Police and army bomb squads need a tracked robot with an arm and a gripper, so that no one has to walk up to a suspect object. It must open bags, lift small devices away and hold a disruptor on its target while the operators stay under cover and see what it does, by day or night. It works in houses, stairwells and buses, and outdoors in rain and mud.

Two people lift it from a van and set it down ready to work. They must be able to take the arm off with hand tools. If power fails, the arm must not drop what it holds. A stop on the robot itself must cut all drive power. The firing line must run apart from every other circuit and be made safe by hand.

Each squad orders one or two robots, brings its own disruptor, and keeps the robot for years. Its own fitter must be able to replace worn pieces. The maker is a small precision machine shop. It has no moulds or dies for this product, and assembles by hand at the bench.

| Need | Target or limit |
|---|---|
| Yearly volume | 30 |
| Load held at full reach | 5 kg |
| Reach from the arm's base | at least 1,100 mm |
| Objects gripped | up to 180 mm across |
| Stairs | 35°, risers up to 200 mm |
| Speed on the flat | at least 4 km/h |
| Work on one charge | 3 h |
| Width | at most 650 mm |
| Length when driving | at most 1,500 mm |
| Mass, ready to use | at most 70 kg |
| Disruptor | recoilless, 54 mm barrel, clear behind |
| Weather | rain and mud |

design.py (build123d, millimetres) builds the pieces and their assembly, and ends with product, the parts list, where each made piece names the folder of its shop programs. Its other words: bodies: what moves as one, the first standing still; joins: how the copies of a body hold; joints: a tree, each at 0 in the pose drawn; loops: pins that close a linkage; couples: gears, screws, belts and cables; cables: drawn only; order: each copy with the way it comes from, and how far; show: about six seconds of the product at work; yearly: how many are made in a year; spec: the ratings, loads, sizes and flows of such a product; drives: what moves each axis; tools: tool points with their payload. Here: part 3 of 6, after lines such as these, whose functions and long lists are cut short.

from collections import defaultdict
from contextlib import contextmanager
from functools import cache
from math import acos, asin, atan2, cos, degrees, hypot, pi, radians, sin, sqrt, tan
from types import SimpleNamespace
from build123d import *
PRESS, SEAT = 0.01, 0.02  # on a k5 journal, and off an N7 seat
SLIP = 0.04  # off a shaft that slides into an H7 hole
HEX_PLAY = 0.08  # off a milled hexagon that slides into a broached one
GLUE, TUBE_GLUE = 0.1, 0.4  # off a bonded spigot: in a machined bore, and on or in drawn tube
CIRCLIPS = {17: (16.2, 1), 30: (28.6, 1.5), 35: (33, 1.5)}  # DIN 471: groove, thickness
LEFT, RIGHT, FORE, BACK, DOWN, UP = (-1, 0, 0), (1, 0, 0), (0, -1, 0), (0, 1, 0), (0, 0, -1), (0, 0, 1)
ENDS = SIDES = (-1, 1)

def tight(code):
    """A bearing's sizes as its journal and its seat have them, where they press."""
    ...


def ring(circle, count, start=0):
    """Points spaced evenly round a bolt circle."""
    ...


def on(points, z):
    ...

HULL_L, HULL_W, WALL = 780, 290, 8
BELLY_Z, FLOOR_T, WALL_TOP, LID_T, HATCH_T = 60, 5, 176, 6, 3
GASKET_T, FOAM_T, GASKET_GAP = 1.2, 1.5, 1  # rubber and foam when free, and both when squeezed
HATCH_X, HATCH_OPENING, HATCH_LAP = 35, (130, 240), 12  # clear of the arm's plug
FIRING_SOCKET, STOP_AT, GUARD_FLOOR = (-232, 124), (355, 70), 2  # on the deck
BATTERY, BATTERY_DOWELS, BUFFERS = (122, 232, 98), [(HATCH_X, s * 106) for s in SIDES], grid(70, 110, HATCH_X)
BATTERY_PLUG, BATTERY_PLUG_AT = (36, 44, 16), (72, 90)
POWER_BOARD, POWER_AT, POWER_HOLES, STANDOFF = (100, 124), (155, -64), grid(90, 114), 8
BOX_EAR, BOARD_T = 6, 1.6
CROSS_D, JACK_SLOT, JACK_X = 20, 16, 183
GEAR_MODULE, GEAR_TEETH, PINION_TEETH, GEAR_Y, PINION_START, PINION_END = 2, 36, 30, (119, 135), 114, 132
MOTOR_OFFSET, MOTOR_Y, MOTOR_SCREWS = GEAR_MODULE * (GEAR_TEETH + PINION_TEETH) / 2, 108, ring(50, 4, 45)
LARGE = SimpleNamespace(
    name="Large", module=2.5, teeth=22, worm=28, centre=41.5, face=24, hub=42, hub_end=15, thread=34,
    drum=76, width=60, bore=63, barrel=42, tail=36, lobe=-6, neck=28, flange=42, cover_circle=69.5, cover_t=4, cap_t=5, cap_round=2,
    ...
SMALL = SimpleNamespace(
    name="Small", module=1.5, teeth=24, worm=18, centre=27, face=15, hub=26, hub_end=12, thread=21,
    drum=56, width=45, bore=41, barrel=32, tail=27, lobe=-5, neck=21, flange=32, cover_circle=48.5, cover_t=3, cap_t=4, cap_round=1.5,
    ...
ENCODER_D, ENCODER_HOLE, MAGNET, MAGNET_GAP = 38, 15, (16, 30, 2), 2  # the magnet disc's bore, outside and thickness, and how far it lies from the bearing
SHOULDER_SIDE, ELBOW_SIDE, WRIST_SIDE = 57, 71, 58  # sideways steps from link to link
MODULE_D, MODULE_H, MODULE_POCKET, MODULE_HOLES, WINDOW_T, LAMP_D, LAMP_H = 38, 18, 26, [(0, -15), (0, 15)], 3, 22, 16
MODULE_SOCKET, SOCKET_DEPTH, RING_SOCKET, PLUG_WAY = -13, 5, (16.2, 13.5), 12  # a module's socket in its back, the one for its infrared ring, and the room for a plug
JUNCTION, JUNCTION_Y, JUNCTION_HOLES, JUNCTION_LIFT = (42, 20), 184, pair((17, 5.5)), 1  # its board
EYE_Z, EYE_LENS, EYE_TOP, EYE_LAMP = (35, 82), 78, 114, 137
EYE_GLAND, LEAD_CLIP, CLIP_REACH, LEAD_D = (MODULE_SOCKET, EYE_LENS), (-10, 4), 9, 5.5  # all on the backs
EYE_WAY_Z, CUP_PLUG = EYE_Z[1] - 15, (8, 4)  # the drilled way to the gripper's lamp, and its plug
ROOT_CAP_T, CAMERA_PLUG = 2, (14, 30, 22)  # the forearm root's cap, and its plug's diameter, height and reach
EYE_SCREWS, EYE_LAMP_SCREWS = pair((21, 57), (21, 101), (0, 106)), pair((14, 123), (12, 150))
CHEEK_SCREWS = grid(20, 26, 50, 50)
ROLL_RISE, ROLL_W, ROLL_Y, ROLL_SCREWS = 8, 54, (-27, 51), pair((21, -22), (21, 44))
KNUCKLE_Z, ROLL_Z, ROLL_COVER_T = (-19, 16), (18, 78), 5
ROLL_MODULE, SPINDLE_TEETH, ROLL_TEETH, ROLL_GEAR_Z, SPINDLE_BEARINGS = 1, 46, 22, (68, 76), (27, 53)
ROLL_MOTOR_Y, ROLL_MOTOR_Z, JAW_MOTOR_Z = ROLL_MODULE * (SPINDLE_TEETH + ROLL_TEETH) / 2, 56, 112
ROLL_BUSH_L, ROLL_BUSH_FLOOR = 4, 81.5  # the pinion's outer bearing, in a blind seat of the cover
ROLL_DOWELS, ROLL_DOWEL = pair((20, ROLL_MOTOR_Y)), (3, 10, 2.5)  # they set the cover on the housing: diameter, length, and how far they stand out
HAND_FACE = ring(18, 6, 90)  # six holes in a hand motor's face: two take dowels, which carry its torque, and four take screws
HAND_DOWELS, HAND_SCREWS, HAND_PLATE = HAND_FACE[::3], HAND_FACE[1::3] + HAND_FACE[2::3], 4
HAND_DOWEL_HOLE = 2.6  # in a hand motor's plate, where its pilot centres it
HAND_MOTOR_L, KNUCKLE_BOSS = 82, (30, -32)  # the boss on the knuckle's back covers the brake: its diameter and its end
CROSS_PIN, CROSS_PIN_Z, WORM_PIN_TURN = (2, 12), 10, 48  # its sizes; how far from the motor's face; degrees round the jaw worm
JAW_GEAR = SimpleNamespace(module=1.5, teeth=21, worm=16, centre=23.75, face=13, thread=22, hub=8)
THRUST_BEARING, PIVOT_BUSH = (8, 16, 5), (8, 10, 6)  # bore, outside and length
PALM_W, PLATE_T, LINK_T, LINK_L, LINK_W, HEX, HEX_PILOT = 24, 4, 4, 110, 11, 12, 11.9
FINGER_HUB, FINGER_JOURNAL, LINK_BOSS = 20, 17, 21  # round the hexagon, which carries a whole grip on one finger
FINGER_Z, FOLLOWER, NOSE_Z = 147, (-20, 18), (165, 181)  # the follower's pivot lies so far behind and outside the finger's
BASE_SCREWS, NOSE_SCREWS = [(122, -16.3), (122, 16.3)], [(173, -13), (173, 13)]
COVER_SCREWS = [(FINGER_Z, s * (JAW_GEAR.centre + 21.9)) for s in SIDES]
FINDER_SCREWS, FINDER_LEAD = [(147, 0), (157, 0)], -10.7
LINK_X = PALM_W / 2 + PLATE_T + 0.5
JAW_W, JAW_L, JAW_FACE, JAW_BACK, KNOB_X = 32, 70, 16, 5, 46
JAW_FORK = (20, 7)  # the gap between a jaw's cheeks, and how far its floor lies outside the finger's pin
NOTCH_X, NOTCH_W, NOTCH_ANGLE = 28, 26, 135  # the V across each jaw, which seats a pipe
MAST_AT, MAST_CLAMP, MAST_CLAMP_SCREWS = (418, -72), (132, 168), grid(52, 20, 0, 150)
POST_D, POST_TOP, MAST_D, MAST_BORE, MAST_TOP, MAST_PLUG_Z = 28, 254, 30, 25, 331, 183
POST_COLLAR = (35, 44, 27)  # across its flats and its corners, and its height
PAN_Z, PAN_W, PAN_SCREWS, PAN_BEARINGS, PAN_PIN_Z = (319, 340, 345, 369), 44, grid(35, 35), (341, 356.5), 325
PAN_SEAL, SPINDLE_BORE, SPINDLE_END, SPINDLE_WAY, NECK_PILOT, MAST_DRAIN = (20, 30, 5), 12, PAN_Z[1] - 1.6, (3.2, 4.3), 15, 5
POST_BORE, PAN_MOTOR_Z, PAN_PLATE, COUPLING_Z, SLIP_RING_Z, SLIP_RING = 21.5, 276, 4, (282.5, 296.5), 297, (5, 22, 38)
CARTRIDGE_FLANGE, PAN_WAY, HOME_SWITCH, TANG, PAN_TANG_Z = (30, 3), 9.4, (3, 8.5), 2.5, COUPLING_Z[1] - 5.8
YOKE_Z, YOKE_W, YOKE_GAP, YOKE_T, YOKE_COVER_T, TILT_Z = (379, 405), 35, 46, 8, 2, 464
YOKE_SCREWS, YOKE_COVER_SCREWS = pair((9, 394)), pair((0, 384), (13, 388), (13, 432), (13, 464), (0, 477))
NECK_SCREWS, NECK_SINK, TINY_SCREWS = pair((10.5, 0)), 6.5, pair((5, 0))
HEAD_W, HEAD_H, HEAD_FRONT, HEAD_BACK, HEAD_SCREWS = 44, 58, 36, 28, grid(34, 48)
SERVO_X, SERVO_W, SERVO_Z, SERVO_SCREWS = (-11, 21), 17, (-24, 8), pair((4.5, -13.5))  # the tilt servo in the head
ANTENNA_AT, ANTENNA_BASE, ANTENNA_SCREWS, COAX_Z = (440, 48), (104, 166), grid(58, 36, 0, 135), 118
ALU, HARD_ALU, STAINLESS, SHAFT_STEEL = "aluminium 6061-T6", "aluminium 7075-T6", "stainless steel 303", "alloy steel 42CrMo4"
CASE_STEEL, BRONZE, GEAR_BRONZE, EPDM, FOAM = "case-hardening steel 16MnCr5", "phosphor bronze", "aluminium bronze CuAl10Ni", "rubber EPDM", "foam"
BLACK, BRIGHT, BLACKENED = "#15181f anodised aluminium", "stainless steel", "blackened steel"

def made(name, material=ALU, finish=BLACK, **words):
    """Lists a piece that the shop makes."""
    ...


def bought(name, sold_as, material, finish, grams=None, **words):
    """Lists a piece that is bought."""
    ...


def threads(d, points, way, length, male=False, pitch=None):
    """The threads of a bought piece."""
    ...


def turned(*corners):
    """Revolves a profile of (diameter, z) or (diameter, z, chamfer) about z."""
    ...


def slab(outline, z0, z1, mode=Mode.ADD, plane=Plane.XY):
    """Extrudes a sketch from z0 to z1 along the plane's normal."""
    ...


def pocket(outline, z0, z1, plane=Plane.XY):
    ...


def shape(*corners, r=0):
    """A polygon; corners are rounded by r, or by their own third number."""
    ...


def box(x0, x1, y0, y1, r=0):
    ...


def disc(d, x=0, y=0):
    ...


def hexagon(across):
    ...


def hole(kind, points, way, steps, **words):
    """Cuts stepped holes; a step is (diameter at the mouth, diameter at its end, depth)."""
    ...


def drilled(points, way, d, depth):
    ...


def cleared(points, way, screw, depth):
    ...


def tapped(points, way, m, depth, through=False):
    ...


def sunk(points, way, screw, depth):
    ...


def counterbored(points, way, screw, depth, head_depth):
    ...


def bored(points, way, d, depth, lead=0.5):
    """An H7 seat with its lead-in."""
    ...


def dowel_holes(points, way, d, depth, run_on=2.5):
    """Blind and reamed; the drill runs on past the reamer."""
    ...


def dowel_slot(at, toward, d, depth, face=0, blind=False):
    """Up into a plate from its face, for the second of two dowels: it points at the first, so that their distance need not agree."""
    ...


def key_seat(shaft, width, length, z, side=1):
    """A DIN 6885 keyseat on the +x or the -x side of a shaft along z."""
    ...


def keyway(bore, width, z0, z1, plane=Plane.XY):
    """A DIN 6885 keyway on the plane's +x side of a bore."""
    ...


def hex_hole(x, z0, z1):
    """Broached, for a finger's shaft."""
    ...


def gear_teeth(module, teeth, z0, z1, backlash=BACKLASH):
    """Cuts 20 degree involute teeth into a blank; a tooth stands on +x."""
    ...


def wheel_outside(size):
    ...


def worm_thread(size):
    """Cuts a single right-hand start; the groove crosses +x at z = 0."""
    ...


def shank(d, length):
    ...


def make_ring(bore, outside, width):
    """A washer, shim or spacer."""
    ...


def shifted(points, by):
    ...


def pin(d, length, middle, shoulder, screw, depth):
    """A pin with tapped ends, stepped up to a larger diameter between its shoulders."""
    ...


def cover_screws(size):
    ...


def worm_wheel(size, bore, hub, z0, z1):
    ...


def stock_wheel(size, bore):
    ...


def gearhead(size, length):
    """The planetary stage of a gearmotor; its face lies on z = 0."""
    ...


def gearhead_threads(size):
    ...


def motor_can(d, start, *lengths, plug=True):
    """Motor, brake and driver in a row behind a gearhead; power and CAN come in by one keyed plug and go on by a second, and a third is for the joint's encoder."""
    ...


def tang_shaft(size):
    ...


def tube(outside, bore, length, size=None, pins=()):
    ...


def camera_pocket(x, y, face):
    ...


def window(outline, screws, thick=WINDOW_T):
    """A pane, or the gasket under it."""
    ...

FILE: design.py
def eye_outline(inset):
    w = ROLL_W / 2 - inset
    with BuildSketch() as outline:
        add(box(-w, w, ROLL_Y[1] + inset, EYE_TOP) & disc(140 - 2 * inset, 0, EYE_TOP - 70))
        fillet(outline.vertices(), 3)
    return outline.sketch


def eye_lamp_outline(inset, foot):
    w = 23 - inset
    return shape((-w, foot, 3), (w, foot, 3), (w, EYE_LAMP + w, w - 0.5), (-w, EYE_LAMP + w, w - 0.5))


@made("Gripper camera body")
def make_gripper_camera_body():
    back, face = EYE_Z
    with BuildPart() as body:
        slab(eye_outline(0) + box(-ROLL_W / 2, ROLL_W / 2, EYE_LENS, EYE_TOP - 70 + sqrt(70**2 - 23**2)), back, face)
        slab(eye_lamp_outline(0, EYE_TOP - 12), back + 9, face - WINDOW_T)
        camera_pocket(0, EYE_LENS, face)
        bored([(0, EYE_LAMP, face - WINDOW_T)], DOWN, LAMP_D, LAMP_H + 0.5, lead=0)
        tapped(on(EYE_SCREWS, face) + on(EYE_LAMP_SCREWS, face - WINDOW_T), DOWN, 2.5, 7)
        drilled([(0, ROLL_Y[1], EYE_WAY_Z)], BACK, CUP_PLUG[0] - 0.2, EYE_LAMP - ROLL_Y[1] - 10)  # way for the lamp's leads
        bored([(0, ROLL_Y[1], EYE_WAY_Z)], BACK, CUP_PLUG[0], 9, lead=0.3)  # for the plug that shuts it
        hole("flat", [(*EYE_GLAND, face - MODULE_POCKET)], DOWN, [(PLUG_WAY, PLUG_WAY, 13)], d=PLUG_WAY, depth=13)
        tapped(on([EYE_GLAND], back), UP, 10, face - MODULE_POCKET - 13 - back, through=True)
        for s in SIDES:
            tapped([(s * ROLL_W / 2, y, z) for z, y in CHEEK_SCREWS if y > ROLL_Y[1]], (-s, 0, 0), 3, 6)
    return body.part


@made("Gripper camera window", "acrylic", "clear")
def make_gripper_camera_window():
    return window(eye_outline(1), EYE_SCREWS)


@made("Lamp window", "acrylic", "clear")
def make_lamp_window():
    return window(eye_lamp_outline(1.5, EYE_TOP + 2), EYE_LAMP_SCREWS)


@made("Gripper camera gasket", FOAM, "black rubber")
def make_gripper_camera_gasket():
    return window(eye_outline(1) - disc(MODULE_D, 0, EYE_LENS), EYE_SCREWS, FOAM_T)


@made("Lamp gasket", FOAM, "black rubber")
def make_lamp_gasket():
    return window(eye_lamp_outline(1.5, EYE_TOP + 2) - disc(LAMP_D, 0, EYE_LAMP), EYE_LAMP_SCREWS, FOAM_T)


@made("Camera cheek")
def make_camera_cheek():
    (z0, y0), (z1, y1) = CHEEK_SCREWS[0], CHEEK_SCREWS[-1]
    with BuildPart() as cheek:
        slab(box(z0 - 5, z1 + 5, y0 - 5, y1 + 5, 4), 0, 3)
        cleared(on(CHEEK_SCREWS, 3), DOWN, 3, 3)
    return cheek.part


# ================================================================ Wrist roll
def roll_outline():
    return shape((-ROLL_W / 2, ROLL_Y[0], 6), (ROLL_W / 2, ROLL_Y[0], 6), (ROLL_W / 2, ROLL_Y[1], 3), (-ROLL_W / 2, ROLL_Y[1], 3))

@made("Knuckle", HARD_ALU)
def make_knuckle():
    (back, face), (screw, pin_z), w = KNUCKLE_Z, SMALL.pin, ROLL_W / 2
    end = SMALL.shaft_end - WRIST_SIDE + 1
    with BuildPart() as knuckle:
        slab(roll_outline(), back, face)
        slab(disc(KNUCKLE_BOSS[0], 0, ROLL_MOTOR_Y), KNUCKLE_BOSS[1], back)
        hole("flat", [(0, ROLL_MOTOR_Y, back + 4)], DOWN, [(24, 24, back + 1 - KNUCKLE_BOSS[1])], d=24, depth=back + 1 - KNUCKLE_BOSS[1])
        pocket(shape((end, -18), (16, -18), (22, -10), (22, 34), (13, 47), (-13, 47), (-22, 34), (-22, 10), (end, 10), r=5.2), back + 4, face)
        bored([(-w, -ROLL_RISE, 0)], RIGHT, SMALL.shaft, w + end + 4)
        for way in (BACK, FORE):
            keyway(SMALL.shaft, SMALL.hub_key[0], -w, end + 1, Plane((0, -ROLL_RISE, 0), way, RIGHT))
        tapped([(*LEAD_CLIP, back)], UP, 3, 5)
        counterbored([(pin_z - WRIST_SIDE, -ROLL_RISE, back)], UP, screw, -back - SMALL.shaft / 2 + 1, 4.5)
        counterbored(on(ROLL_SCREWS, back), UP, 4, face - back, 4.5)
    return knuckle.part


@made("Slip ring plate")
def make_slip_ring_plate():
    with BuildPart() as plate:
        slab(roll_outline() - disc(24, 0, ROLL_MOTOR_Y), KNUCKLE_Z[1], ROLL_Z[0])
        bored([(0, 0, ROLL_Z[0])], DOWN, 12.5, ROLL_Z[0] - KNUCKLE_Z[1], lead=0)
        cleared(on(ROLL_SCREWS, ROLL_Z[0]), DOWN, 4, ROLL_Z[0] - KNUCKLE_Z[1])
    return plate.part


@made("Roll housing")
def make_roll_housing():
    (back, face), (_, seat, width), floor = ROLL_Z, tight("6806"), ROLL_MOTOR_Z + HAND_PLATE
    with BuildPart() as housing:
        slab(roll_outline(), back, face)
        pocket(disc(ROLL_MODULE * (SPINDLE_TEETH + 4)) + disc(ROLL_MODULE * (ROLL_TEETH + 4), 0, ROLL_MOTOR_Y), floor, face)
        bored([(0, 0, floor)], DOWN, 38, floor - back, lead=0)
        bored([(0, 0, floor)], DOWN, seat, floor - SPINDLE_BEARINGS[1])
        bored([(0, 0, back)], UP, seat, SPINDLE_BEARINGS[0] + width - back)
        bored([(0, ROLL_MOTOR_Y, back)], UP, 23, ROLL_MOTOR_Z - back, lead=0)
        bored([(0, ROLL_MOTOR_Y, floor)], DOWN, 12, HAND_PLATE, lead=0)
        cleared([(y, ROLL_MOTOR_Y + x, floor) for x, y in HAND_SCREWS], DOWN, 2.5, HAND_PLATE)
        drilled([(y, ROLL_MOTOR_Y + x, floor) for x, y in HAND_DOWELS], DOWN, HAND_DOWEL_HOLE, HAND_PLATE)
        tapped([(0, ROLL_Y[1], ROLL_MOTOR_Z + CROSS_PIN_Z)], FORE, 4, 5, through=True)  # lets the pinion's cross pin in, and is plugged after it
        tapped(on(ROLL_SCREWS, back), UP, 4, 10)
        tapped(on(ROLL_SCREWS, face), DOWN, 4, 9)
        dowel_holes(on(ROLL_DOWELS, face), DOWN, ROLL_DOWEL[0], ROLL_DOWEL[1] - ROLL_DOWEL[2])
        for s in SIDES:
            tapped([(s * ROLL_W / 2, y, z) for z, y in CHEEK_SCREWS if y < ROLL_Y[1]], (-s, 0, 0), 3, 6)
    return housing.part


@made("Roll cover")
def make_roll_cover():
    """Holds the spindle's seal, and the bush in which the pinion's outer end runs."""
    face, top, (dowel, _, proud) = ROLL_Z[1], ROLL_Z[1] + ROLL_COVER_T, ROLL_DOWEL
    with BuildPart() as plate:
        slab(roll_outline(), face, top)
        bored([(0, 0, top)], DOWN, 37, ROLL_COVER_T, lead=0)
        cleared(on(ROLL_SCREWS, top), DOWN, 4, ROLL_COVER_T)
        bored([(0, ROLL_MOTOR_Y, face)], UP, PIVOT_BUSH[1], ROLL_BUSH_FLOOR - face, lead=0.3)
        dowel_holes(on(ROLL_DOWELS[:1], face), UP, dowel, proud + 0.3, run_on=0.6)
        dowel_slot(ROLL_DOWELS[1], ROLL_DOWELS[0], dowel, proud + 0.5, face, blind=True)
    return plate.part


NOSE_SCREW_Z, NOSE_SCREW_SEAT = JAW_MOTOR_Z - 6, 22  # their tips stay inside the spindle's wall, off the range finder's lead


@made("Roll spindle", SHAFT_STEEL, BLACKENED)
def make_roll_spindle():
    """Houses the jaw motor."""
    (rear, front), (d, _, width), (z0, z1), (groove, thick) = SPINDLE_BEARINGS, tight("6806"), ROLL_GEAR_Z, CIRCLIPS[30]
    tip = ROLL_MODULE * (SPINDLE_TEETH + 2)
    with BuildPart() as spindle:
        turned((5.5, rear - 5), (d, rear - 5, 0.5), (d, rear - thick - 0.1), (groove, rear - thick - 0.1), (groove, rear), (d, rear), (d, front + width), (33, front + width), (33, z0),
               (tip, z0), (tip, z1), (30 - SLIP, z1), (30 - SLIP, JAW_MOTOR_Z, 0.8), (23, JAW_MOTOR_Z, 0.3), (23, rear - 2), (5.5, rear - 2))
        gear_teeth(ROLL_MODULE, SPINDLE_TEETH, z0, z1, backlash=0.08)
        for s in SIDES:
            tapped([(s * 15, 0, NOSE_SCREW_Z)], (-s, 0, 0), 3, 4.5, through=True)
    return spindle.part


@made("Roll pinion", SHAFT_STEEL, BLACKENED)
def make_roll_pinion():
    """Its journal runs in the cover, so that the teeth's load does not overhang the motor's shaft."""
    (z0, z1), tip, journal, end = ROLL_GEAR_Z, ROLL_MODULE * (ROLL_TEETH + 2), PIVOT_BUSH[0] - SLIP, ROLL_BUSH_FLOOR - 0.5
    with BuildPart() as pinion:
        turned((6, z0 - 7, 0.3), (12.5, z0 - 7), (12.5, z0), (tip, z0), (tip, z1), (journal, z1), (journal, end, 0.3), (6, end))
        gear_teeth(ROLL_MODULE, ROLL_TEETH, z0, z1, backlash=0.08)
        bored([(6.25, 0, ROLL_MOTOR_Z + CROSS_PIN_Z)], LEFT, CROSS_PIN[0], 12.5, lead=0)
    return pinion.part


# ================================================================ Gripper
@made("Gripper base", HARD_ALU)
def make_gripper_base():
    start, wall, end = ROLL_Z[1] + ROLL_COVER_T + 2.5, JAW_MOTOR_Z + HAND_PLATE, BASE_SCREWS[0][0] + 6
    with BuildPart() as base:
        turned((30, start, 0.5), (48, start, 0.5), (48, wall), (12, wall), (12, JAW_MOTOR_Z), (30, JAW_MOTOR_Z))
        for s in SIDES:
            slab(box(-PALM_W / 2, PALM_W / 2, s * 12, s * 20.5), wall, end)
            counterbored([(s * 24.5, 0, NOSE_SCREW_Z)], (-s, 0, 0), 3, 10.5, 24.5 - NOSE_SCREW_SEAT)
        cleared(on(HAND_SCREWS, wall), DOWN, 2.5, HAND_PLATE)
        drilled(on(HAND_DOWELS, wall), DOWN, HAND_DOWEL_HOLE, HAND_PLATE)
        drilled([(FINDER_LEAD, 0, wall)], DOWN, 2.5, HAND_PLATE)
        tapped([(PALM_W / 2, y, z) for z, y in BASE_SCREWS], LEFT, 4, PALM_W, through=True)
    return base.part


def finger_pivots():
    """(along, across) for the fingers' pivots and for the followers'."""
    a = JAW_GEAR.centre
    return [(FINGER_Z, s * a) for s in SIDES], [(FINGER_Z + FOLLOWER[0], s * (a + FOLLOWER[1])) for s in SIDES]


@made("Palm plate", HARD_ALU)
def make_palm_plate():
    """Drawn along and across the gripper."""
    fingers, followers = finger_pivots()
    half = [(JAW_MOTOR_Z + 4, 50, 7), (FINGER_Z + 5, 50, 8), (FINGER_Z + 28, 27, 8), (NOSE_Z[1], 18, 3)]
    with BuildPart() as plate:
        slab(shape(*[(x, -y, r) for x, y, r in half], *half[::-1]), 0, PLATE_T)
        bored(on(fingers, PLATE_T), DOWN, FINGER_JOURNAL, PLATE_T, lead=0)
        bored(on(followers, PLATE_T), DOWN, PIVOT_BUSH[1], PLATE_T, lead=0)
        cleared(on(BASE_SCREWS, PLATE_T), DOWN, 4, PLATE_T)
        sunk(on(NOSE_SCREWS, PLATE_T), DOWN, 4, PLATE_T)
        sunk(on(COVER_SCREWS, PLATE_T), DOWN, 3, PLATE_T)
        tapped(on(FINDER_SCREWS, PLATE_T), DOWN, 3, PLATE_T, through=True)
        drilled([(FINGER_Z + 5, 0, PLATE_T)], DOWN, 2.5, PLATE_T)  # for the range finder's lead
    return plate.part


@made("Nose block")
def make_nose_block():
    """Its web lies between two thrust bearings, which take the worm's push as the jaws close and as they pry."""
    (_, outside, width), (low, high) = THRUST_BEARING, NOSE_Z
    with BuildPart() as block:
        slab(box(-PALM_W / 2, PALM_W / 2, -18, 18), low, high)
        bored([(0, 0, low)], UP, PIVOT_BUSH[1], high - low, lead=0)
        bored([(0, 0, low)], UP, outside + 0.2, width, lead=0)
        bored([(0, 0, high)], DOWN, outside + 0.2, width, lead=0)
        tapped([(PALM_W / 2, y, z) for z, y in NOSE_SCREWS], LEFT, 4, PALM_W, through=True)
    return block.part


@made("Jaw worm", CASE_STEEL, "steel")
def make_jaw_worm():
    """Drawn about the fingers' pivots. Its fork slides on the motor's cross pin, so that no thrust reaches the motor."""
    g, start, seat, end = JAW_GEAR, JAW_MOTOR_Z + 7 - FINGER_Z, NOSE_Z[0] - FINGER_Z, NOSE_Z[1] + 0.1 - FINGER_Z
    tip, neck, half, journal, fork = g.worm + 2 * g.module, g.worm - 2.5 * g.module - 0.2, g.thread / 2, THRUST_BEARING[0] - SEAT, CROSS_PIN[0] / 2 + SLIP
    with BuildPart() as part:
        turned((0, start + 11), (6, start + 11), (6, start, 0.3), (14, start, 0.3), (14, start + 10), (neck, start + 11.2), (neck, -half), (tip, -half), (tip, half), (neck, half),
               (neck, seat), (journal, seat), (journal, end, 0.3), (0, end))
        worm_thread(g)
        pocket(Rot(0, 0, WORM_PIN_TURN) * box(-8, 8, -fork, fork), start, start + 5)
        tapped([(0, 0, end)], DOWN, 4, 9)
    return part.part


@bought("Finger wheel", stock_wheel(JAW_GEAR, f"hexagon bore {HEX}"), GEAR_BRONZE, "bronze", 62)
def make_finger_wheel():
    with BuildPart() as wheel:
        worm_wheel(JAW_GEAR, HEX_PILOT, FINGER_HUB, -JAW_GEAR.hub, JAW_GEAR.hub)
        hex_hole(0, -JAW_GEAR.hub, JAW_GEAR.hub)
    return wheel.part


@made("Finger bush", BRONZE, "bronze")
def make_finger_bush():
    """Turns with the finger's shaft, in the palm plate."""
    hub, w = JAW_GEAR.hub, PALM_W / 2 - 0.1
    with BuildPart() as part:
        turned((HEX_PILOT, hub), (FINGER_HUB, hub), (FINGER_HUB, w), (FINGER_JOURNAL - SLIP, w), (FINGER_JOURNAL - SLIP, LINK_X, 0.3), (HEX_PILOT, LINK_X))
        hex_hole(0, hub, LINK_X)
    return part.part


PIN_END = LINK_X + LINK_T - 0.2


@made("Finger shaft", SHAFT_STEEL, BLACKENED)
def make_finger_shaft():
    with BuildPart() as shaft:
        slab(hexagon(HEX - HEX_PLAY), -PIN_END, PIN_END)
        for s in SIDES:
            tapped([(0, 0, s * PIN_END)], (0, 0, -s), 5, 10)
    return shaft.part


def link(boss):
    with BuildSketch() as outline:
        SlotCenterPoint((LINK_L / 2, 0), (0, 0), LINK_W)
        Circle(boss / 2)
        with Locations((LINK_L, 0)):
            Circle(LINK_W / 2 + 0.5)
    slab(outline.sketch, 0, LINK_T)
    bored([(LINK_L, 0, LINK_T)], DOWN, 6, LINK_T, lead=0)


@made("Finger link", HARD_ALU)
def make_finger_link():
    with BuildPart() as part:
        link(LINK_BOSS)
        hex_hole(0, 0, LINK_T)
    return part.part


@made("Follower link", HARD_ALU)
def make_follower_link():
    with BuildPart() as part:
        link(LINK_W + 1)
        bored([(0, 0, LINK_T)], DOWN, 6, LINK_T, lead=0)
    return part.part


@made("Link pin", STAINLESS, BRIGHT)
def make_link_pin():
    with BuildPart() as part:
        pin(6 - 0.02, 2 * PIN_END, 8 - SLIP, LINK_X, 4, 9)
    return part.part


@made("Jaw", HARD_ALU)
def make_jaw():
    """Drawn about the finger's pin, with x along the gripper and y outward; without the rubber that is brushed on its face."""
    (fx, fy), deep = FOLLOWER, NOTCH_W / 2 / tan(radians(NOTCH_ANGLE / 2))
    notch = [(NOTCH_X - NOTCH_W / 2, -JAW_FACE), (NOTCH_X, deep - JAW_FACE, 5.2), (NOTCH_X + NOTCH_W / 2, -JAW_FACE)]
    with BuildPart() as jaw:
        slab(shape((-9, -JAW_FACE, 3), *notch, (JAW_L, -JAW_FACE), (JAW_L, -JAW_BACK, 2), (22, -JAW_BACK, 12), (fx + 4, fy + 8, 6), (fx - 8, fy + 8, 7), (fx - 8, fy - 6, 6)), -JAW_W / 2, JAW_W / 2)
        bored([(0, 0, JAW_W / 2), (fx, fy, JAW_W / 2)], DOWN, PIVOT_BUSH[1], JAW_W, lead=0.3)
        pocket(box(fx - 10, JAW_L, JAW_FORK[1], fy + 10), -JAW_FORK[0] / 2, JAW_FORK[0] / 2)
        for z in (-8, 0, 8):  # grooves that hold wires and rods
            pocket(box(-16, JAW_L, -JAW_FACE, 4 - JAW_FACE), z - 2.3, z + 2.3)
        tapped([(KNOB_X, -JAW_BACK, 4)], FORE, 3, 4.8)
    return jaw.part


@made("Gear cover", "acetal (POM)", "#1d2128 plastic")
def make_gear_cover():
    """Keeps mud off a finger's wheel, and stands on the gripper's base and the nose block; drawn about the finger's pivot, with x along the gripper and y outward."""
    base, nose = 20.5 - JAW_GEAR.centre, 18 - JAW_GEAR.centre
    with BuildPart() as shell:
        slab(shape((-27, base), (-27, 1), (-6, 25, 3), (5, 25, 3), (27, 3), (27, nose), (0, nose), (0, base)) - disc(wheel_outside(JAW_GEAR) + 2.5), -PALM_W / 2, PALM_W / 2)
        for s in SIDES:
            tapped([(0, COVER_SCREWS[1][1] - JAW_GEAR.centre, s * PALM_W / 2)], (0, 0, -s), 3, 7)
    return shell.part


# ================================================================ Mast and antenna; drawn about their axes, at their heights
def wall_bracket(reach, nose, ears, z0, z1):
    """A round-nosed block with two ears against the rear wall, which lies at x = -reach."""
    slab(box(-reach, 8 - reach, -ears, ears) + box(-reach, 0, -nose, nose) + disc(2 * nose), z0, z1)


MAST_REACH, ANTENNA_REACH = MAST_AT[0] - HULL_L / 2, ANTENNA_AT[0] - HULL_L / 2


@made("Mast bracket")
def make_mast_bracket():
    low, top = MAST_CLAMP
    with BuildPart() as bracket:
        wall_bracket(MAST_REACH, 18, 32, low, top)
        bored([(0, 0, top)], DOWN, 25, top - low)
        cleared([(8 - MAST_REACH, y, z) for y, z in MAST_CLAMP_SCREWS], LEFT, 5, 8)
        tapped([(18, 0, (low + top) / 2)], LEFT, 5, 6.5, through=True)
    return bracket.part


@made("Mast post")
def make_mast_post():
    (low, top), (flats, corners, height) = MAST_CLAMP, POST_COLLAR
    with BuildPart() as post:
        turned((0, low), (25 - SLIP, low, 0.8), (25 - SLIP, top), (corners, top, 0.5), (corners, top + height, 1), (POST_D, top + height), (POST_D, POST_TOP), (MAST_BORE - TUBE_GLUE, POST_TOP),
               (MAST_BORE - TUBE_GLUE, POST_TOP + 16, 0.4), (POST_BORE, POST_TOP + 16, 0.4), (POST_BORE, top + 4), (0, top + 4))
        pocket(disc(2 * corners) - box(-flats / 2, flats / 2, -flats / 2, flats / 2), top, top + height)
        drilled([(0, 0, low)], UP, MAST_DRAIN, top + 4 - low)  # drains the mast below its plug
        tapped([(flats / 2, 0, MAST_PLUG_Z)], LEFT, 12, 11, through=True)
    return post.part


@made("Mast tube")
def make_mast_tube():
    with BuildPart() as pipe:
        add(tube(MAST_D, MAST_BORE, MAST_TOP - POST_TOP))
        drilled([(0, -MAST_D / 2, PAN_PIN_Z - POST_TOP)], BACK, 3.1, (MAST_D - MAST_BORE) / 2 + 0.5)
    return pipe.part


def pan_flange(z0, z1):
    pocket(disc(2 * PAN_W) - box(-PAN_W / 2, PAN_W / 2, -PAN_W / 2, PAN_W / 2, 4), z0, z1)


@made("Pan base")
def make_pan_base():
    (low, top), (flange, thick), socket_d = PAN_Z[:2], CARTRIDGE_FLANGE, MAST_D + TUBE_GLUE
    with BuildPart() as base:
        turned((socket_d, low, 0.5), (36, low, 0.5), (36, MAST_TOP), (60, MAST_TOP), (60, top), (flange, top), (flange, top - thick), (MAST_BORE, top - thick), (MAST_BORE, MAST_TOP), (socket_d, MAST_TOP))
        pan_flange(MAST_TOP, top)
        tapped(on(PAN_SCREWS, top), DOWN, 3, top - MAST_TOP, through=True)
        tapped([(0, -18, PAN_PIN_Z)], BACK, 3, 3.5, through=True)
    return base.part


@made("Pan cartridge")
def make_pan_cartridge():
    """Hangs in the mast's tube with the pan motor, its home switch and the slip ring."""
    top, (flange, thick), d, floor = PAN_Z[1], CARTRIDGE_FLANGE, MAST_BORE - 0.5, PAN_MOTOR_Z + PAN_PLATE
    with BuildPart() as cup:
        turned((6, PAN_MOTOR_Z), (d, PAN_MOTOR_Z, 0.5), (d, top - thick), (flange - GLUE, top - thick), (flange - GLUE, top), (SLIP_RING[1], top, 0.3), (SLIP_RING[1], floor), (6, floor))
        cleared(on(TINY_SCREWS, PAN_MOTOR_Z), UP, 2, PAN_PLATE)
        drilled(on([(0, PAN_WAY), (0, -HOME_SWITCH[1])], PAN_MOTOR_Z), UP, HOME_SWITCH[0], PAN_PLATE)
    return cup.part


@made("Pan coupling", BRONZE, "bronze")
def make_pan_coupling():
    """An Oldham disc between the tangs of motor and spindle; it carries the home switch's magnet."""
    low, high = COUPLING_Z
    with BuildPart() as coupling:
        turned((0, low), (13, low, 0.3), (13, high, 0.3), (0, high))
        pocket(box(-7, 7, -TANG / 2, TANG / 2), low, low + 6)
        pocket(box(-TANG / 2, TANG / 2, -7, 7), high - 6, high)
        hole("flat", [(0, -6.5, low + 4)], BACK, [(3.1, 3.1, 2.3)], d=3.1, depth=2.3)
    return coupling.part


@made("Pan housing")
def make_pan_housing():
    """One bearing lies at its foot and one under the lip seal at its top, as far apart as they go."""
    (_, low, flange, top), (lower, upper), (_, seat, width) = PAN_Z, PAN_BEARINGS, tight("6903")
    with BuildPart() as housing:
        turned((seat, low, 0.5), (60, low), (60, flange), (43, flange), (43, top - 10), (40, top - 10), (40, top, 0.8), (seat, top, 0.4), (seat, upper), (26, upper), (26, lower + width),
               (seat, lower + width))
        pan_flange(low, flange)
        cleared(on(PAN_SCREWS, flange), DOWN, 3, flange - low)
    return housing.part


@made("Pan spindle", STAINLESS, BLACKENED)
def make_pan_spindle():
    """Its tail runs down through the slip ring to the coupling, and the seal runs on its collar."""
    top, (clip, upper), (groove, thick), (d, _, width) = PAN_Z[3], PAN_BEARINGS, CIRCLIPS[17], tight("6903")
    tail, end, collar, shoulder, neck, floor = SLIP_RING[0] - SLIP, PAN_TANG_Z, PAN_SEAL[0], upper + width, YOKE_Z[0], SPINDLE_END + 3
    with BuildPart() as spindle:
        turned((0, end), (tail, end), (tail, SPINDLE_END), (d, SPINDLE_END, 0.3), (d, clip - thick - 0.1), (groove, clip - thick - 0.1), (groove, clip), (d, clip), (d, shoulder),
               (collar - 1, shoulder), (collar, shoulder + 1.4), (collar, top + 0.8), (26, top + 0.8), (26, neck), (NECK_PILOT - SLIP, neck), (NECK_PILOT - SLIP, neck + 3, 0.3),
               (SPINDLE_BORE, neck + 3), (SPINDLE_BORE, floor), (0, floor))
        for s in SIDES:
            pocket(box(s * (TANG - SLIP) / 2, s * 3, -3, 3), end, COUPLING_Z[1] + 0.2)
        drilled([(0, SPINDLE_WAY[1], floor)], DOWN, SPINDLE_WAY[0], floor - SPINDLE_END)  # from the slip ring
        tapped(on(NECK_SCREWS, neck), DOWN, 3, 6.5)
    return spindle.part


YOKE_CABLE_Z = YOKE_Z[0] + 17


@made("Yoke base")
def make_yoke_base():
    (low, top), w, gap = YOKE_Z, YOKE_W / 2, YOKE_GAP / 2
    with BuildPart() as base:
        slab(box(-w, w, -gap, gap), low, top)
        hole("flat", [(0, 0, low)], UP, [(10, 10, YOKE_CABLE_Z - low + 2)], d=10, depth=YOKE_CABLE_Z - low + 2)
        bored([(0, 0, low)], UP, NECK_PILOT, 4, lead=0.3)
        counterbored(on(NECK_SCREWS, top), DOWN, 3, top - low, NECK_SINK)
        drilled([(0, -gap, YOKE_CABLE_Z)], BACK, 8, gap - 2.8)
        for s in SIDES:
            tapped([(x, s * gap, z) for x, z in YOKE_SCREWS], (0, -s, 0), 4, 10)
    return base.part


def yoke_outline():
    w = YOKE_W / 2
    return shape((-w, YOKE_Z[0], 2), (w, YOKE_Z[0], 2), (w, TILT_Z + w, w - 0.5), (-w, TILT_Z + w, w - 0.5))


@made("Yoke arm")
def make_yoke_arm():
    """z runs outward from the head."""
    with BuildPart() as arm:
        slab(yoke_outline(), 0, YOKE_T)
        pocket(box(-4.2, 4.2, YOKE_CABLE_Z - 4, TILT_Z, 4.1), 3, YOKE_T)  # cable channel
        pocket(box(-4.2, 4.2, YOKE_CABLE_Z - 4, YOKE_CABLE_Z + 8, 4.1), 0, 3)
        bored([(0, TILT_Z, YOKE_T)], DOWN, 10, YOKE_T, lead=0)
        sunk(on(YOKE_SCREWS, YOKE_T), DOWN, 4, YOKE_T)
        tapped(on(YOKE_COVER_SCREWS, YOKE_T), DOWN, 2.5, YOKE_T, through=True)
    return arm.part


@made("Yoke cover")
def make_yoke_cover():
    with BuildPart() as plate:
        slab(yoke_outline(), 0, YOKE_COVER_T)
        cleared(on(YOKE_COVER_SCREWS, YOKE_COVER_T), DOWN, 2.5, YOKE_COVER_T)
    return plate.part


@made("Tilt hub", STAINLESS, BRIGHT)
def make_tilt_hub():
    """Bonded into the far arm; its bore centres the tilt servo's shaft, and the tang is bonded in its slot, so that the head has no lost motion."""
    with BuildPart() as hub:
        turned((0, 3.3), (4, 3.3), (4, 0), (10 - SLIP, 0, 0.3), (10 - SLIP, YOKE_T - 1, 0.3), (0, YOKE_T - 1))
        pocket(box(-6, 6, -(TANG + GLUE) / 2, (TANG + GLUE) / 2), 2.7, YOKE_T - 1)
    return hub.part


@made("Trunnion", STAINLESS, BRIGHT)
def make_trunnion():
    with BuildPart() as trunnion:
        turned((7, -6, 0.5), (9.99, -6, 0.3), (9.99, -1), (12, -1), (12, 0), (10 - SLIP, 0), (10 - SLIP, 3, 0.3), (7, 3, 0.5))
    return trunnion.part


@made("Camera head")
def make_camera_head():
    """Looks along z; it tilts about x."""
    w, h, face = HEAD_W / 2, HEAD_H / 2, HEAD_FRONT - WINDOW_T + 3
    with BuildPart() as head:
        slab(shape((-h, face), (-h, -6, 8), (-8, -HEAD_BACK, 8), (h - 9, -HEAD_BACK, 8), (h, 9 - HEAD_BACK, 8), (h, face)), -w, w, plane=Plane.YZ)
        camera_pocket(0, 0, face)
        tapped(on(HEAD_SCREWS, face), DOWN, 2.5, 7)
        pocket(box(-SERVO_W / 2 - 0.1, SERVO_W / 2 + 0.1, SERVO_Z[0] - 0.1, SERVO_Z[1] + 0.1, 4.1), SERVO_X[0], w, Plane.YZ)
        bored([(-w, 0, 0)], RIGHT, 15, w + SERVO_X[0], lead=0)
        bored([(-w, 0, 0)], RIGHT, *tight("6800")[1:], lead=0.3)
        counterbored([(-w, y, z) for y, z in SERVO_SCREWS], RIGHT, 2.5, w + SERVO_X[0], 6)
        drilled([(SERVO_X[0] - 2.5, 0, face - MODULE_POCKET)], DOWN, 5, 5)  # cable way
    return head.part


def head_outline():
    return box(-HEAD_W / 2, HEAD_W / 2, -HEAD_H / 2, HEAD_H / 2, 3)


@made("Head window", "acrylic", "clear")
def make_head_window():
    return window(head_outline(), HEAD_SCREWS)


@made("Head gasket", FOAM, "black rubber")
def make_head_gasket():
    return window(head_outline() - disc(MODULE_D), HEAD_SCREWS, FOAM_T)


@made("Antenna base")
def make_antenna_base():
    low, top = ANTENNA_BASE
    with BuildPart() as base:
        wall_bracket(ANTENNA_REACH, 21, 36, low, top)
        bored([(0, 0, top)], DOWN, 20, top - low - 7)
        cleared([(8 - ANTENNA_REACH, y, z) for y, z in ANTENNA_SCREWS], LEFT, 5, 8)
        drilled([(-ANTENNA_REACH, 0, COAX_Z)], RIGHT, 12, ANTENNA_REACH - 5)
        drilled([(0, 0, low)], UP, 4, 7)  # a drain
        tapped([(21, 0, top - 18)], LEFT, 6, 12, through=True)
    return base.part


# ================================================================ Boards
def board(outline, holes=(), d=0):
    with BuildPart() as part:
        slab(outline, 0, BOARD_T)
        if holes:
            drilled(on(holes, BOARD_T), DOWN, d, BOARD_T)
    return part.part


@made("Power board", "FR4", "green plastic")
def make_power_board():
    return board(box(-POWER_BOARD[0] / 2, POWER_BOARD[0] / 2, -POWER_BOARD[1] / 2, POWER_BOARD[1] / 2), POWER_HOLES, 3.2)


@made("Encoder board", "FR4", "green plastic")
def make_encoder_board():
    return board(disc(ENCODER_D) - disc(ENCODER_HOLE))


LENS_HOLE = 19


@made("Lamp board", "FR4", "black plastic")
def make_lamp_board():
    return board(disc(MODULE_D) - disc(LENS_HOLE), MODULE_HOLES, 2.7)


@made("Junction board", "FR4", "green plastic")
def make_junction_board():
    return board(box(-JUNCTION[0] / 2, JUNCTION[0] / 2, -JUNCTION[1] / 2, JUNCTION[1] / 2), JUNCTION_HOLES, 2.7)


# ================================================================ Bought units
def solid(*corners):
    with BuildPart() as part:
        turned(*corners)
    return part.part


TRACK_MOTOR = "brushless motor 62 mm, 24 V 400 W, with gearhead 19 to 1, 21 N m, Hall sensors, spring brake"


@bought("Track gearhead", TRACK_MOTOR, "steel", "steel", 1000, threads=threads(5, on(MOTOR_SCREWS, 0), DOWN, 10))
def make_track_gearhead():
    with BuildPart() as head:
        turned((0, -52), (62, -52), (62, 0, 0.5), (36 - SLIP, 0), (36 - SLIP, 4), (14.1, 4), (14.1, -20), (0, -20))
        drilled(on(MOTOR_SCREWS, 0), DOWN, 5, 10)
    return head.part


@bought("Track motor", TRACK_MOTOR, "aluminium", "black paint", 1250)
def make_track_motor():
    return motor_can(60, 52, 78, 18, 10, plug=False)


@bought("Track motor shaft", TRACK_MOTOR, "steel", "steel", 60, threads=threads(5, [(0, 0, PINION_END - MOTOR_Y - 0.2)], DOWN, 12))
def make_track_motor_shaft():
    shoulder, end = PINION_START - MOTOR_Y, PINION_END - MOTOR_Y - 0.2
    with BuildPart() as shaft:
        turned((0, -19.9), (14, -19.9), (14, 5), (18, 5), (18, shoulder), (14 - 0.01, shoulder), (14 - 0.01, end, 0.5), (5, end), (5, end - 12), (0, end - 12))
        key_seat(14, 5, 16, (shoulder + end) / 2)
    return shaft.part


ARM_MOTOR = "brushless motor {} mm, 24 V {} W, with gearhead {} to 1, {} N m, {} peak, Hall sensors, spring brake, CAN driver with two keyed plugs, in and out, of 2 contacts of 30 A and 2 for CAN, and a 6-way plug for an encoder"
JOINT_MOTOR, SHOULDER_MOTOR, FLIPPER_MOTOR = ARM_MOTOR.format(40, 100, 40, 10, 16), ARM_MOTOR.format(40, 100, 80, 20, 24), ARM_MOTOR.format(40, 150, 40, 16, 21)
WRIST_MOTOR = ARM_MOTOR.format(28, 50, 38, 4.5, 5.5) + " and a 3 A electronic fuse on its outlet"
MOTOR_L = {"Joint": (46, 62, 18, 16), "Shoulder": (58, 62, 18, 16), "Flipper": (52, 70, 18, 16), "Wrist": (40, 52, 14, 14)}  # gearhead, motor, brake, driver


@bought("Joint gearhead", JOINT_MOTOR, "steel", "steel", 310, threads=gearhead_threads(LARGE))
def make_joint_gearhead():
    return gearhead(LARGE, MOTOR_L["Joint"][0])


@bought("Joint motor", JOINT_MOTOR, "aluminium", "black paint", 340)
def make_joint_motor():
    return motor_can(36, *MOTOR_L["Joint"])


@bought("Joint motor shaft", JOINT_MOTOR, "steel", "steel", 15)
def make_joint_motor_shaft():
    return tang_shaft(LARGE)


@bought("Shoulder gearhead", SHOULDER_MOTOR, "steel", "steel", 400, threads=gearhead_threads(LARGE))
def make_shoulder_gearhead():
    return gearhead(LARGE, MOTOR_L["Shoulder"][0])


@bought("Shoulder motor", SHOULDER_MOTOR, "aluminium", "black paint", 340)
def make_shoulder_motor():
    return motor_can(36, *MOTOR_L["Shoulder"])


@bought("Shoulder motor shaft", SHOULDER_MOTOR, "steel", "steel", 15)
def make_shoulder_motor_shaft():
    return tang_shaft(LARGE)


@bought("Flipper gearhead", FLIPPER_MOTOR, "steel", "steel", 360, threads=gearhead_threads(LARGE))
def make_flipper_gearhead():
    return gearhead(LARGE, MOTOR_L["Flipper"][0])


@bought("Flipper motor", FLIPPER_MOTOR, "aluminium", "black paint", 470)
def make_flipper_motor():
    return motor_can(40, *MOTOR_L["Flipper"])


@bought("Flipper motor shaft", FLIPPER_MOTOR, "steel", "steel", 15)
def make_flipper_motor_shaft():
    return tang_shaft(LARGE)


@bought("Wrist gearhead", WRIST_MOTOR, "steel", "steel", 135, threads=gearhead_threads(SMALL))
def make_wrist_gearhead():
    return gearhead(SMALL, MOTOR_L["Wrist"][0])


@bought("Wrist motor", WRIST_MOTOR, "aluminium", "black paint", 190)
def make_wrist_motor():
    return motor_can(26, *MOTOR_L["Wrist"])


@bought("Wrist motor shaft", WRIST_MOTOR, "steel", "steel", 6)
def make_wrist_motor_shaft():
    return tang_shaft(SMALL)


def small_gearmotor(d, length, pilot, shaft, holes, hole_d):
    with BuildPart() as case:
        turned((0, -length), (d, -length, 0.5), (d, -length / 2 - 0.5), (d - 1, -length / 2), (d, -length / 2 + 0.5), (d, 0, 0.3), (pilot - SLIP, 0), (pilot - SLIP, 1.5), (shaft + 0.1, 1.5), (shaft + 0.1, -8), (0, -8))
        drilled(on(holes, 0), DOWN, hole_d, 5)
    return case.part


HAND_MOTOR = "brushless motor 22 mm, 24 V 20 W, with gearhead 220 to 1, 5 N m, four M2.5 and two dowel holes in its face, multi-turn absolute encoder, CAN driver, spring brake 0.03 N m"
MAST_MOTOR = "DC motor 16 mm, 24 V 3 W, with gearhead 370 to 1, 0.6 N m, encoder, CAN driver with a home switch input"
TILT_SERVO = "sealed servo 32 x 32 x 17, 24 V 3 W, 0.6 N m, 1 peak, absolute encoder on its output, CAN"
MAST_MOTOR_L = 84


@bought("Hand motor", HAND_MOTOR, "steel", "steel", 180, threads=threads(2.5, on(HAND_SCREWS, 0), DOWN, 5))
def make_hand_motor():
    return small_gearmotor(22, HAND_MOTOR_L, 12, 6, HAND_FACE, 2.5)


def cross_drilled_shaft():
    with BuildPart() as shaft:
        turned((0, -7.9), (5.99, -7.9), (5.99, 17, 0.3), (0, 17))
        drilled([(3, 0, CROSS_PIN_Z)], LEFT, CROSS_PIN[0], 6)
    return shaft.part


@bought("Hand motor shaft", HAND_MOTOR, "steel", "steel", 5)
def make_hand_motor_shaft():
    return cross_drilled_shaft()


@bought("Mast motor", MAST_MOTOR, "steel", "steel", 75, threads=threads(2, on(TINY_SCREWS, 0), DOWN, 5))
def make_mast_motor():
    return small_gearmotor(16, MAST_MOTOR_L, 6, 4, TINY_SCREWS, 2)


def small_tang_shaft(length, tang):
    with BuildPart() as shaft:
        turned((0, -7.9), (3.97, -7.9), (3.97, length), (0, length))
        for s in SIDES:
            pocket(box(-3, 3, s * (TANG - SLIP) / 2, s * 3), length - tang, length)
    return shaft.part


@bought("Mast motor shaft", MAST_MOTOR, "steel", "steel", 2)
def make_mast_motor_shaft():
    return small_tang_shaft(12.3, 6)


@bought("Tilt servo", TILT_SERVO, "aluminium", BLACK, 40, threads=threads(2.5, on(SERVO_SCREWS, SERVO_X[0] - SERVO_X[1]), UP, 6))
def make_tilt_servo():
    """Its output stands on z = 0."""
    back = SERVO_X[0] - SERVO_X[1]
    with BuildPart() as case:
        slab(box(-SERVO_W / 2, SERVO_W / 2, *SERVO_Z, 4), back, 0)
        drilled([(0, 0, 0)], DOWN, 4.1, 8)
        drilled(on(SERVO_SCREWS, back), UP, 2.5, 6)
    return case.part

@bought("Tilt servo shaft", TILT_SERVO, "steel", "steel", 2)
def make_tilt_servo_shaft():
    return small_tang_shaft(8.8, 4.3)


@bought("Home switch", "cylindrical Hall switch 3 x 14, 5 V", "brass", "nickel", 1)
def make_home_switch():
    return solid((0, 0), (HOME_SWITCH[0] - GLUE, 0), (HOME_SWITCH[0] - GLUE, 14, 0.3), (0, 14))


@bought("Home magnet", "neodymium disc magnet 3 x 2", "steel", "nickel", 0.1)
def make_home_magnet():
    return solid((0, 0), (3, 0), (3, 2), (0, 2))


@bought("Cross pin", "slotted spring pin ISO 8752 2 x 12, 2.8 kN in double shear", "spring steel", BLACKENED)
def make_cross_pin():
    d, half = CROSS_PIN[0] + PRESS, CROSS_PIN[1] / 2
    return solid((0.6 * CROSS_PIN[0], -half), (d, -half, 0.2), (d, half, 0.2), (0.6 * CROSS_PIN[0], half))


FLIPPER_ENCODER = "hollow-shaft absolute magnetic encoder, bore 20, 14 bit, CAN"


@bought("Flipper encoder", FLIPPER_ENCODER, "aluminium", "aluminium", 60)
def make_flipper_encoder():
    with BuildPart() as case:
        turned((28.4, 0), (52, 0), (52, 12, 1), (28.4, 12))
        slab(box(-4.5, 4.5, -LARGE.drum / 2, LARGE.drum / 2, 2) - disc(40), 0, 2)
        cleared(on(cover_screws(LARGE)[1::3], 2), DOWN, 3, 2)
    return case.part


@bought("Flipper encoder hub", FLIPPER_ENCODER, "steel", "steel", 25)
def make_flipper_encoder_hub():
    return make_ring(CROSS_D + SLIP, 28, 12)


@bought("Magnet", "nonius magnet disc 30 x 16 x 2 for iC-MU, 32 and 31 pole pairs, magnetised on one face, on a steel carrier", "steel", "black plastic", 6)
def make_magnet():
    return make_ring(*MAGNET)


WRIST_SLIP_RING, MAST_SLIP_RING = "capsule slip ring 12.5 mm, 6 ways, 2 A, two to a pole", "through-bore slip ring 5 x 22 x 38, 12 ways, 2 A, rated for Ethernet"


@bought("Wrist slip ring", WRIST_SLIP_RING, "PBT-GF30", "black plastic", 8)
def make_wrist_slip_ring():
    return solid((0, -16), (12.4, -16, 0.5), (12.4, 0), (17, 0), (17, 1.5), (5.7, 1.5), (5.7, -8), (0, -8))


@bought("Wrist slip ring rotor", WRIST_SLIP_RING, "brass", "brass", 2)
def make_wrist_slip_ring_rotor():
    return solid((0, -7.9), (5.4, -7.9), (5.4, 7), (0, 7))


@bought("Mast slip ring", MAST_SLIP_RING, "PBT-GF30", "black plastic", 20)
def make_mast_slip_ring():
    return make_ring(13.3, SLIP_RING[1] - GLUE, SLIP_RING[2])


@bought("Mast slip ring rotor", MAST_SLIP_RING, "brass", "brass", 12)
def make_mast_slip_ring_rotor():
    return make_ring(SLIP_RING[0], 13, SLIP_RING[2])


CAMERA_MODULE = "day and night HD board camera 38 mm with lens, 12 V 2 W, single-pair Ethernet, a 4-way socket in its back, switched outputs for an infrared ring and a lamp"


@bought("Camera module", CAMERA_MODULE, "ABS", "black plastic", 30)
def make_camera_module():
    with BuildPart() as camera:
        turned((0, 0), (MODULE_D, 0), (MODULE_D, 11), (18, 11), (18, 25, 0.8), (14, 25), (12, 22.5), (0, 22.5))
        for x, y in MODULE_HOLES:
            slab(disc(6, x, y), 11, MODULE_H)
        cleared(on(MODULE_HOLES, MODULE_H), DOWN, 2.5, MODULE_H)
        pocket(box(MODULE_SOCKET - 2.3, MODULE_SOCKET + 2.3, -3.5, 3.5), 0, SOCKET_DEPTH)
        slab(box(RING_SOCKET[0] - 1.5, RING_SOCKET[0] + 1.5, -3, 3), 11, RING_SOCKET[1])
    return camera.part


@bought("Lamp", "white LED spot lamp 22 mm with reflector, 12 V 3 W", "aluminium", "#dfe4e6 plastic", 12)
def make_lamp():
    return solid((0, 0), (LAMP_D - GLUE, 0), (LAMP_D - GLUE, LAMP_H), (LAMP_D - 3, LAMP_H), (9, 9), (7, 9), (5, 12), (0, 12.5))


@bought("Range finder", "laser range finder module, 5 V 0.5 W, sealed case", "aluminium", BLACK, 22)
def make_range_finder():
    """z runs outward from the palm plate."""
    with BuildPart() as case:
        slab(box(FINGER_Z - 5, NOSE_Z[1] + 1, -11.5, 11.5, 2), 0, 22)
        counterbored(on(FINDER_SCREWS, 22), DOWN, 3, 22, 14)
        hole("drill", [(NOSE_Z[1] + 1, 0, 11)], LEFT, [(13, 9, 3)])
    return case.part


@bought("Jaw knob", "knurled thumb screw M3x4, white nylon head", "PA6", "white plastic", 3, threads=threads(3, [(0, 0, 0)], DOWN, 4, male=True))
def make_jaw_knob():
    return solid(*shank(3, 4), (3, 0), (15, 0), (15, 9, 0.8), (0, 9))


@bought("Wing screw", "knurled clamping screw M6, black knob", "steel", "black plastic", 18, threads=threads(6, [(0, 0, 0)], DOWN, 14, male=True))
def make_wing_screw():
    with BuildPart() as knob:
        turned(*shank(6, 14), (6, 0), (12, 0), (12, 4), (26, 4, 1), (26, 13, 2), (0, 13))
        drilled(on(ring(30, 6), 13), DOWN, 8, 9)
    return knob.part


def panel_thread(d, length):
    return threads(d, [(0, 0, 0)], DOWN, length, male=True)


@bought("Drive camera", "sealed wide-angle night camera, M20x1.5 body, 12 V 2 W", "aluminium", BLACK, 45, threads=panel_thread(20, 12))
def make_drive_camera():
    return solid((0, -20), (17, -20), (17, -12), (20, -12), (20, 0), (28, 0), (28, 9, 1.5), (18, 9), (15, 6), (0, 7))


@bought("Stop button", "emergency stop button 16 mm, M16x1.5 body, twist release, 2 NC, 3 A", "PA6", "#b3201a plastic", 25, threads=panel_thread(16, 10))
def make_stop_button():
    return solid((0, -28), (14, -28), (14, -10), (16, -10), (16, 0), (22, 0), (22, 4), (14, 4), (14, 10), (29, 11), (29, 17), (22, 20), (0, 21))


@bought("Stop guard", "guard with two wings for a 16 mm emergency stop button", "PA6", "black plastic", 8)
def make_stop_guard():
    """Its wings stand as high as the mushroom; a palm presses it between them, and two fingers turn it free."""
    with BuildPart() as guard:
        turned((16.2, 0), (40, 0), (44, 23, 0.6), (39, 23, 0.6), (35, GUARD_FLOOR), (16.2, GUARD_FLOOR))
        pocket(box(-13, 13, 7, 30, 5), -25, 25, Plane.YZ)
    return guard.part


@bought("Main switch", "sealed rotary switch 16 mm, M16x1.5 body, 30 V 5 A", "PA6", "black plastic", 45, threads=panel_thread(16, 10))
def make_main_switch():
    with BuildPart() as switch:
        turned((0, -28), (14, -28), (14, -10), (16, -10), (16, 0), (24, 0), (24, 6, 1), (0, 6))
        slab(box(-11, 11, -3, 3, 2), 6, 16)
    return switch.part


def elbow_plug(d, thread, height, reach, shell, behind=12):
    """A panel socket with its right-angle plug; the lead leaves along +x."""
    with BuildPart() as plug:
        turned((0, -behind), (thread, -behind), (thread, 0), (d + 4, 0), (d + 4, 3), (d - 3, 3), (d - 3, 8), (d + 2, 8, 1), (d + 2, 0.45 * height, 1), (d, 0.45 * height), (d, height, 1.5), (0, height))
        slab(disc(shell, 0, height - d / 2 - 1), 0, reach, plane=Plane.YZ)
    return plug.part


ARM_PLUG_H, BACKSHELL_L = 60, 74
ARM_PLUG = "sealed circular socket M20x1.5 with right-angle plug, 4 power pins of 13 A and 16 signal pins"


@bought("Arm plug", ARM_PLUG, "aluminium", "#4c5b3c paint", 90, threads=panel_thread(20, 12))
def make_arm_plug():
    return elbow_plug(28, 20, ARM_PLUG_H, 16, 22)


@bought("Arm backshell", ARM_PLUG, "aluminium", "nickel", 45)
def make_arm_backshell():
    return solid((0, 0), (26, 0, 1), (26, 30, 2), (18, 30), (18, 44), (21, 44, 1), (21, 58, 1), (14, 58), (13, BACKSHELL_L), (0, BACKSHELL_L))


@bought("Camera plug", "sealed screened socket M12x1 with right-angle plug, 8 ways, 2 A, rated for Ethernet", "aluminium", BLACK, 22, threads=panel_thread(12, 8))
def make_camera_plug():
    d, height, reach = CAMERA_PLUG
    return elbow_plug(d, 12, height, reach, 11, 8)


def straight_plug(thread, d, length, behind=10):
    return solid((0, -behind), (thread, -behind), (thread, 0), (d + 2, 0), (d + 2, 3), (d - 3, 3), (d - 3, 0.15 * length), (d, 0.15 * length, 0.5), (d, 0.55 * length, 1),
                 (d - 5, 0.55 * length), (d - 6, length), (0, length))


CAN_PLUG_L, MAST_PLUG_L = 62, 34


@bought("Can plug", "circular socket M16x1.5 with straight plug, 4 power pins of 13 A and 16 signal pins", "aluminium", "nickel", 40, threads=panel_thread(16, 8))
def make_can_plug():
    return straight_plug(16, 20, CAN_PLUG_L, 8)


@bought("Wall plug", "circular socket M16x1.5 with straight plug, 12 ways, 2 A", "aluminium", BLACK, 28, threads=panel_thread(16, 10))
def make_wall_plug():
    return straight_plug(16, 19, MAST_PLUG_L)


@bought("Mast plug", "circular socket M12x1 with straight plug, 12 ways, 2 A", "aluminium", BLACK, 20, threads=panel_thread(12, 8))
def make_mast_plug():
    return straight_plug(12, 15.5, MAST_PLUG_L, 8)


@bought("Tether socket", "sealed socket M20x1.5 for tether and charger, with cap, 8 A", "PA6", "#20262c plastic", 30, threads=panel_thread(20, 12))
def make_tether_socket():
    return solid((0, -12), (20, -12), (20, 0), (28, 0), (28, 3), (22, 3), (22, 6), (27, 6, 1), (27, 22, 2), (0, 22))


@bought("Camera gland", "cable gland M10x1.5 for 4 to 6 mm, IP68", "brass", BLACK, 8, threads=panel_thread(10, 6))
def make_camera_gland():
    return solid((LEAD_D + 0.1, -6), (10, -6), (10, 0), (14, 0), (14, 9, 1), (10, 12), (LEAD_D + 0.1, 12))


@bought("Firing socket", "sealed screened socket M12x1 with a shorting cap, 2 ways, 4 A", "brass", BLACK, 14, threads=panel_thread(12, 10))
def make_firing_socket():
    return solid((0, -10), (12, -10), (12, 0), (16, 0), (16, 2), (12, 2), (12, 4), (15, 4, 0.5), (15, 14, 1), (0, 14))


ARMING_PLUG = "sealed two-pole arming socket M20x1.5 with its link plug, screened, 10 A; with the plug pulled both poles are open, and sprung contacts short the outgoing pair"


@bought("Arming plug", ARMING_PLUG, "aluminium", "#4c5b3c paint", 55, threads=panel_thread(20, 12))
def make_arming_plug():
    return solid((0, -12), (20, -12), (20, 0), (30, 0), (30, 3), (23, 3), (23, 8), (28, 8, 1), (28, 27, 1), (24, 27), (24, ARM_PLUG_H, 2), (0, ARM_PLUG_H))


@bought("Lead clip", "P-clip for 5.5 mm cable, M3", "PA6", "black plastic", 1)
def make_lead_clip():
    """Its screw stands on z = 0, and its loop lies along y."""
    r = LEAD_D / 2 + 1
    with BuildPart() as clip:
        slab(disc(2 * r, -CLIP_REACH, r) + box(-CLIP_REACH, 4, 0, 2) - disc(LEAD_D + 0.1, -CLIP_REACH, r), -4, 4, plane=Plane.XZ)
        cleared([(0, 0, 2)], DOWN, 3, 2)
    return clip.part


@bought("Blind plug", "push-in rubber plug 25 mm", "rubber EPDM", "black rubber", 4)
def make_blind_plug():
    return solid((0, -4), (LARGE.shaft + 0.4, -4, 0.5), (LARGE.shaft + 0.4, 0), (34, 0), (34, 1.5, 0.5), (0, 1.5))


@bought("Cup plug", "cup plug DIN 443, 8 mm", "stainless steel 304", BRIGHT, 0.5)
def make_cup_plug():
    d, height = CUP_PLUG
    return solid((0, 0), (d + SEAT, 0, 0.4), (d + SEAT, height), (d - 1.5, height), (d - 1.5, 0.75), (0, 0.75))


@bought("Deck grommet", "rubber grommet for a 24 mm hole in a 6 mm plate", "rubber EPDM", "black rubber", 4)
def make_deck_grommet():
    return solid((19, -2), (27, -2), (27, 0), (24, 0), (24, LID_T), (27, LID_T), (27, LID_T + 2), (19, LID_T + 2))


@bought("Clinch nut", "CLINCH M6", "steel", "zinc steel")
def make_clinch_nut():
    return solid((6, -0.9), (8.7, -0.9), (8.7, 0), (11, 0), (11, 4), (6, 4))


def eared_box(size, screws, screw, ear=3):
    """A closed case on a base plate with mounting holes."""
    (length, width, height), x, y = size, max(p[0] for p in screws) + BOX_EAR, max(p[1] for p in screws) + BOX_EAR - 1
    with BuildPart() as case:
        slab(box(-max(x, length / 2), max(x, length / 2), -y, y, 3), 0, ear)
        slab(box(-length / 2, length / 2, -min(width / 2, y - 10), min(width / 2, y - 10), 3), ear, height)
        cleared(on(screws, ear), DOWN, screw, ear)
    return case.part


BATTERY_PACK = "lithium-ion pack 25.2 V 35 Ah, 100 A, with protection board, thermistor, lifting strap and a keyed socket on top"


@bought("Battery", BATTERY_PACK, "ABS", "#27405e plastic", 5200)
def make_battery():
    length, width, height = BATTERY
    with BuildPart() as pack:
        slab(box(-length / 2, length / 2, -width / 2, width / 2, 6), 0, height)
        strap = shape((-62, height), (-44, height + 19, 8), (44, height + 19, 8), (62, height), (59, height), (43, height + 17, 6), (-43, height + 17, 6), (-59, height))
        slab(strap, -12.5, 12.5, plane=Plane.YZ)
        drilled(on(shifted(BATTERY_DOWELS, (-HATCH_X, 0)), 0), UP, 6.2, 10)
        pocket(box(-12, 12, -16, 16, 2).moved(Pos(BATTERY_PLUG_AT[0] - HATCH_X, BATTERY_PLUG_AT[1])), height - 14, height)
    return pack.part


@bought("Battery plug", "keyed two-pole battery plug, 100 A, leads at a right angle", "PA6", "#b3201a plastic", 40)
def make_battery_plug():
    length, width, height = BATTERY_PLUG
    with BuildPart() as plug:
        slab(box(-length / 2, length / 2, -width / 2, width / 2, 3), 0, height)
        slab(box(-12, 12, -16, 16, 2), -13, 0)
    return plug.part
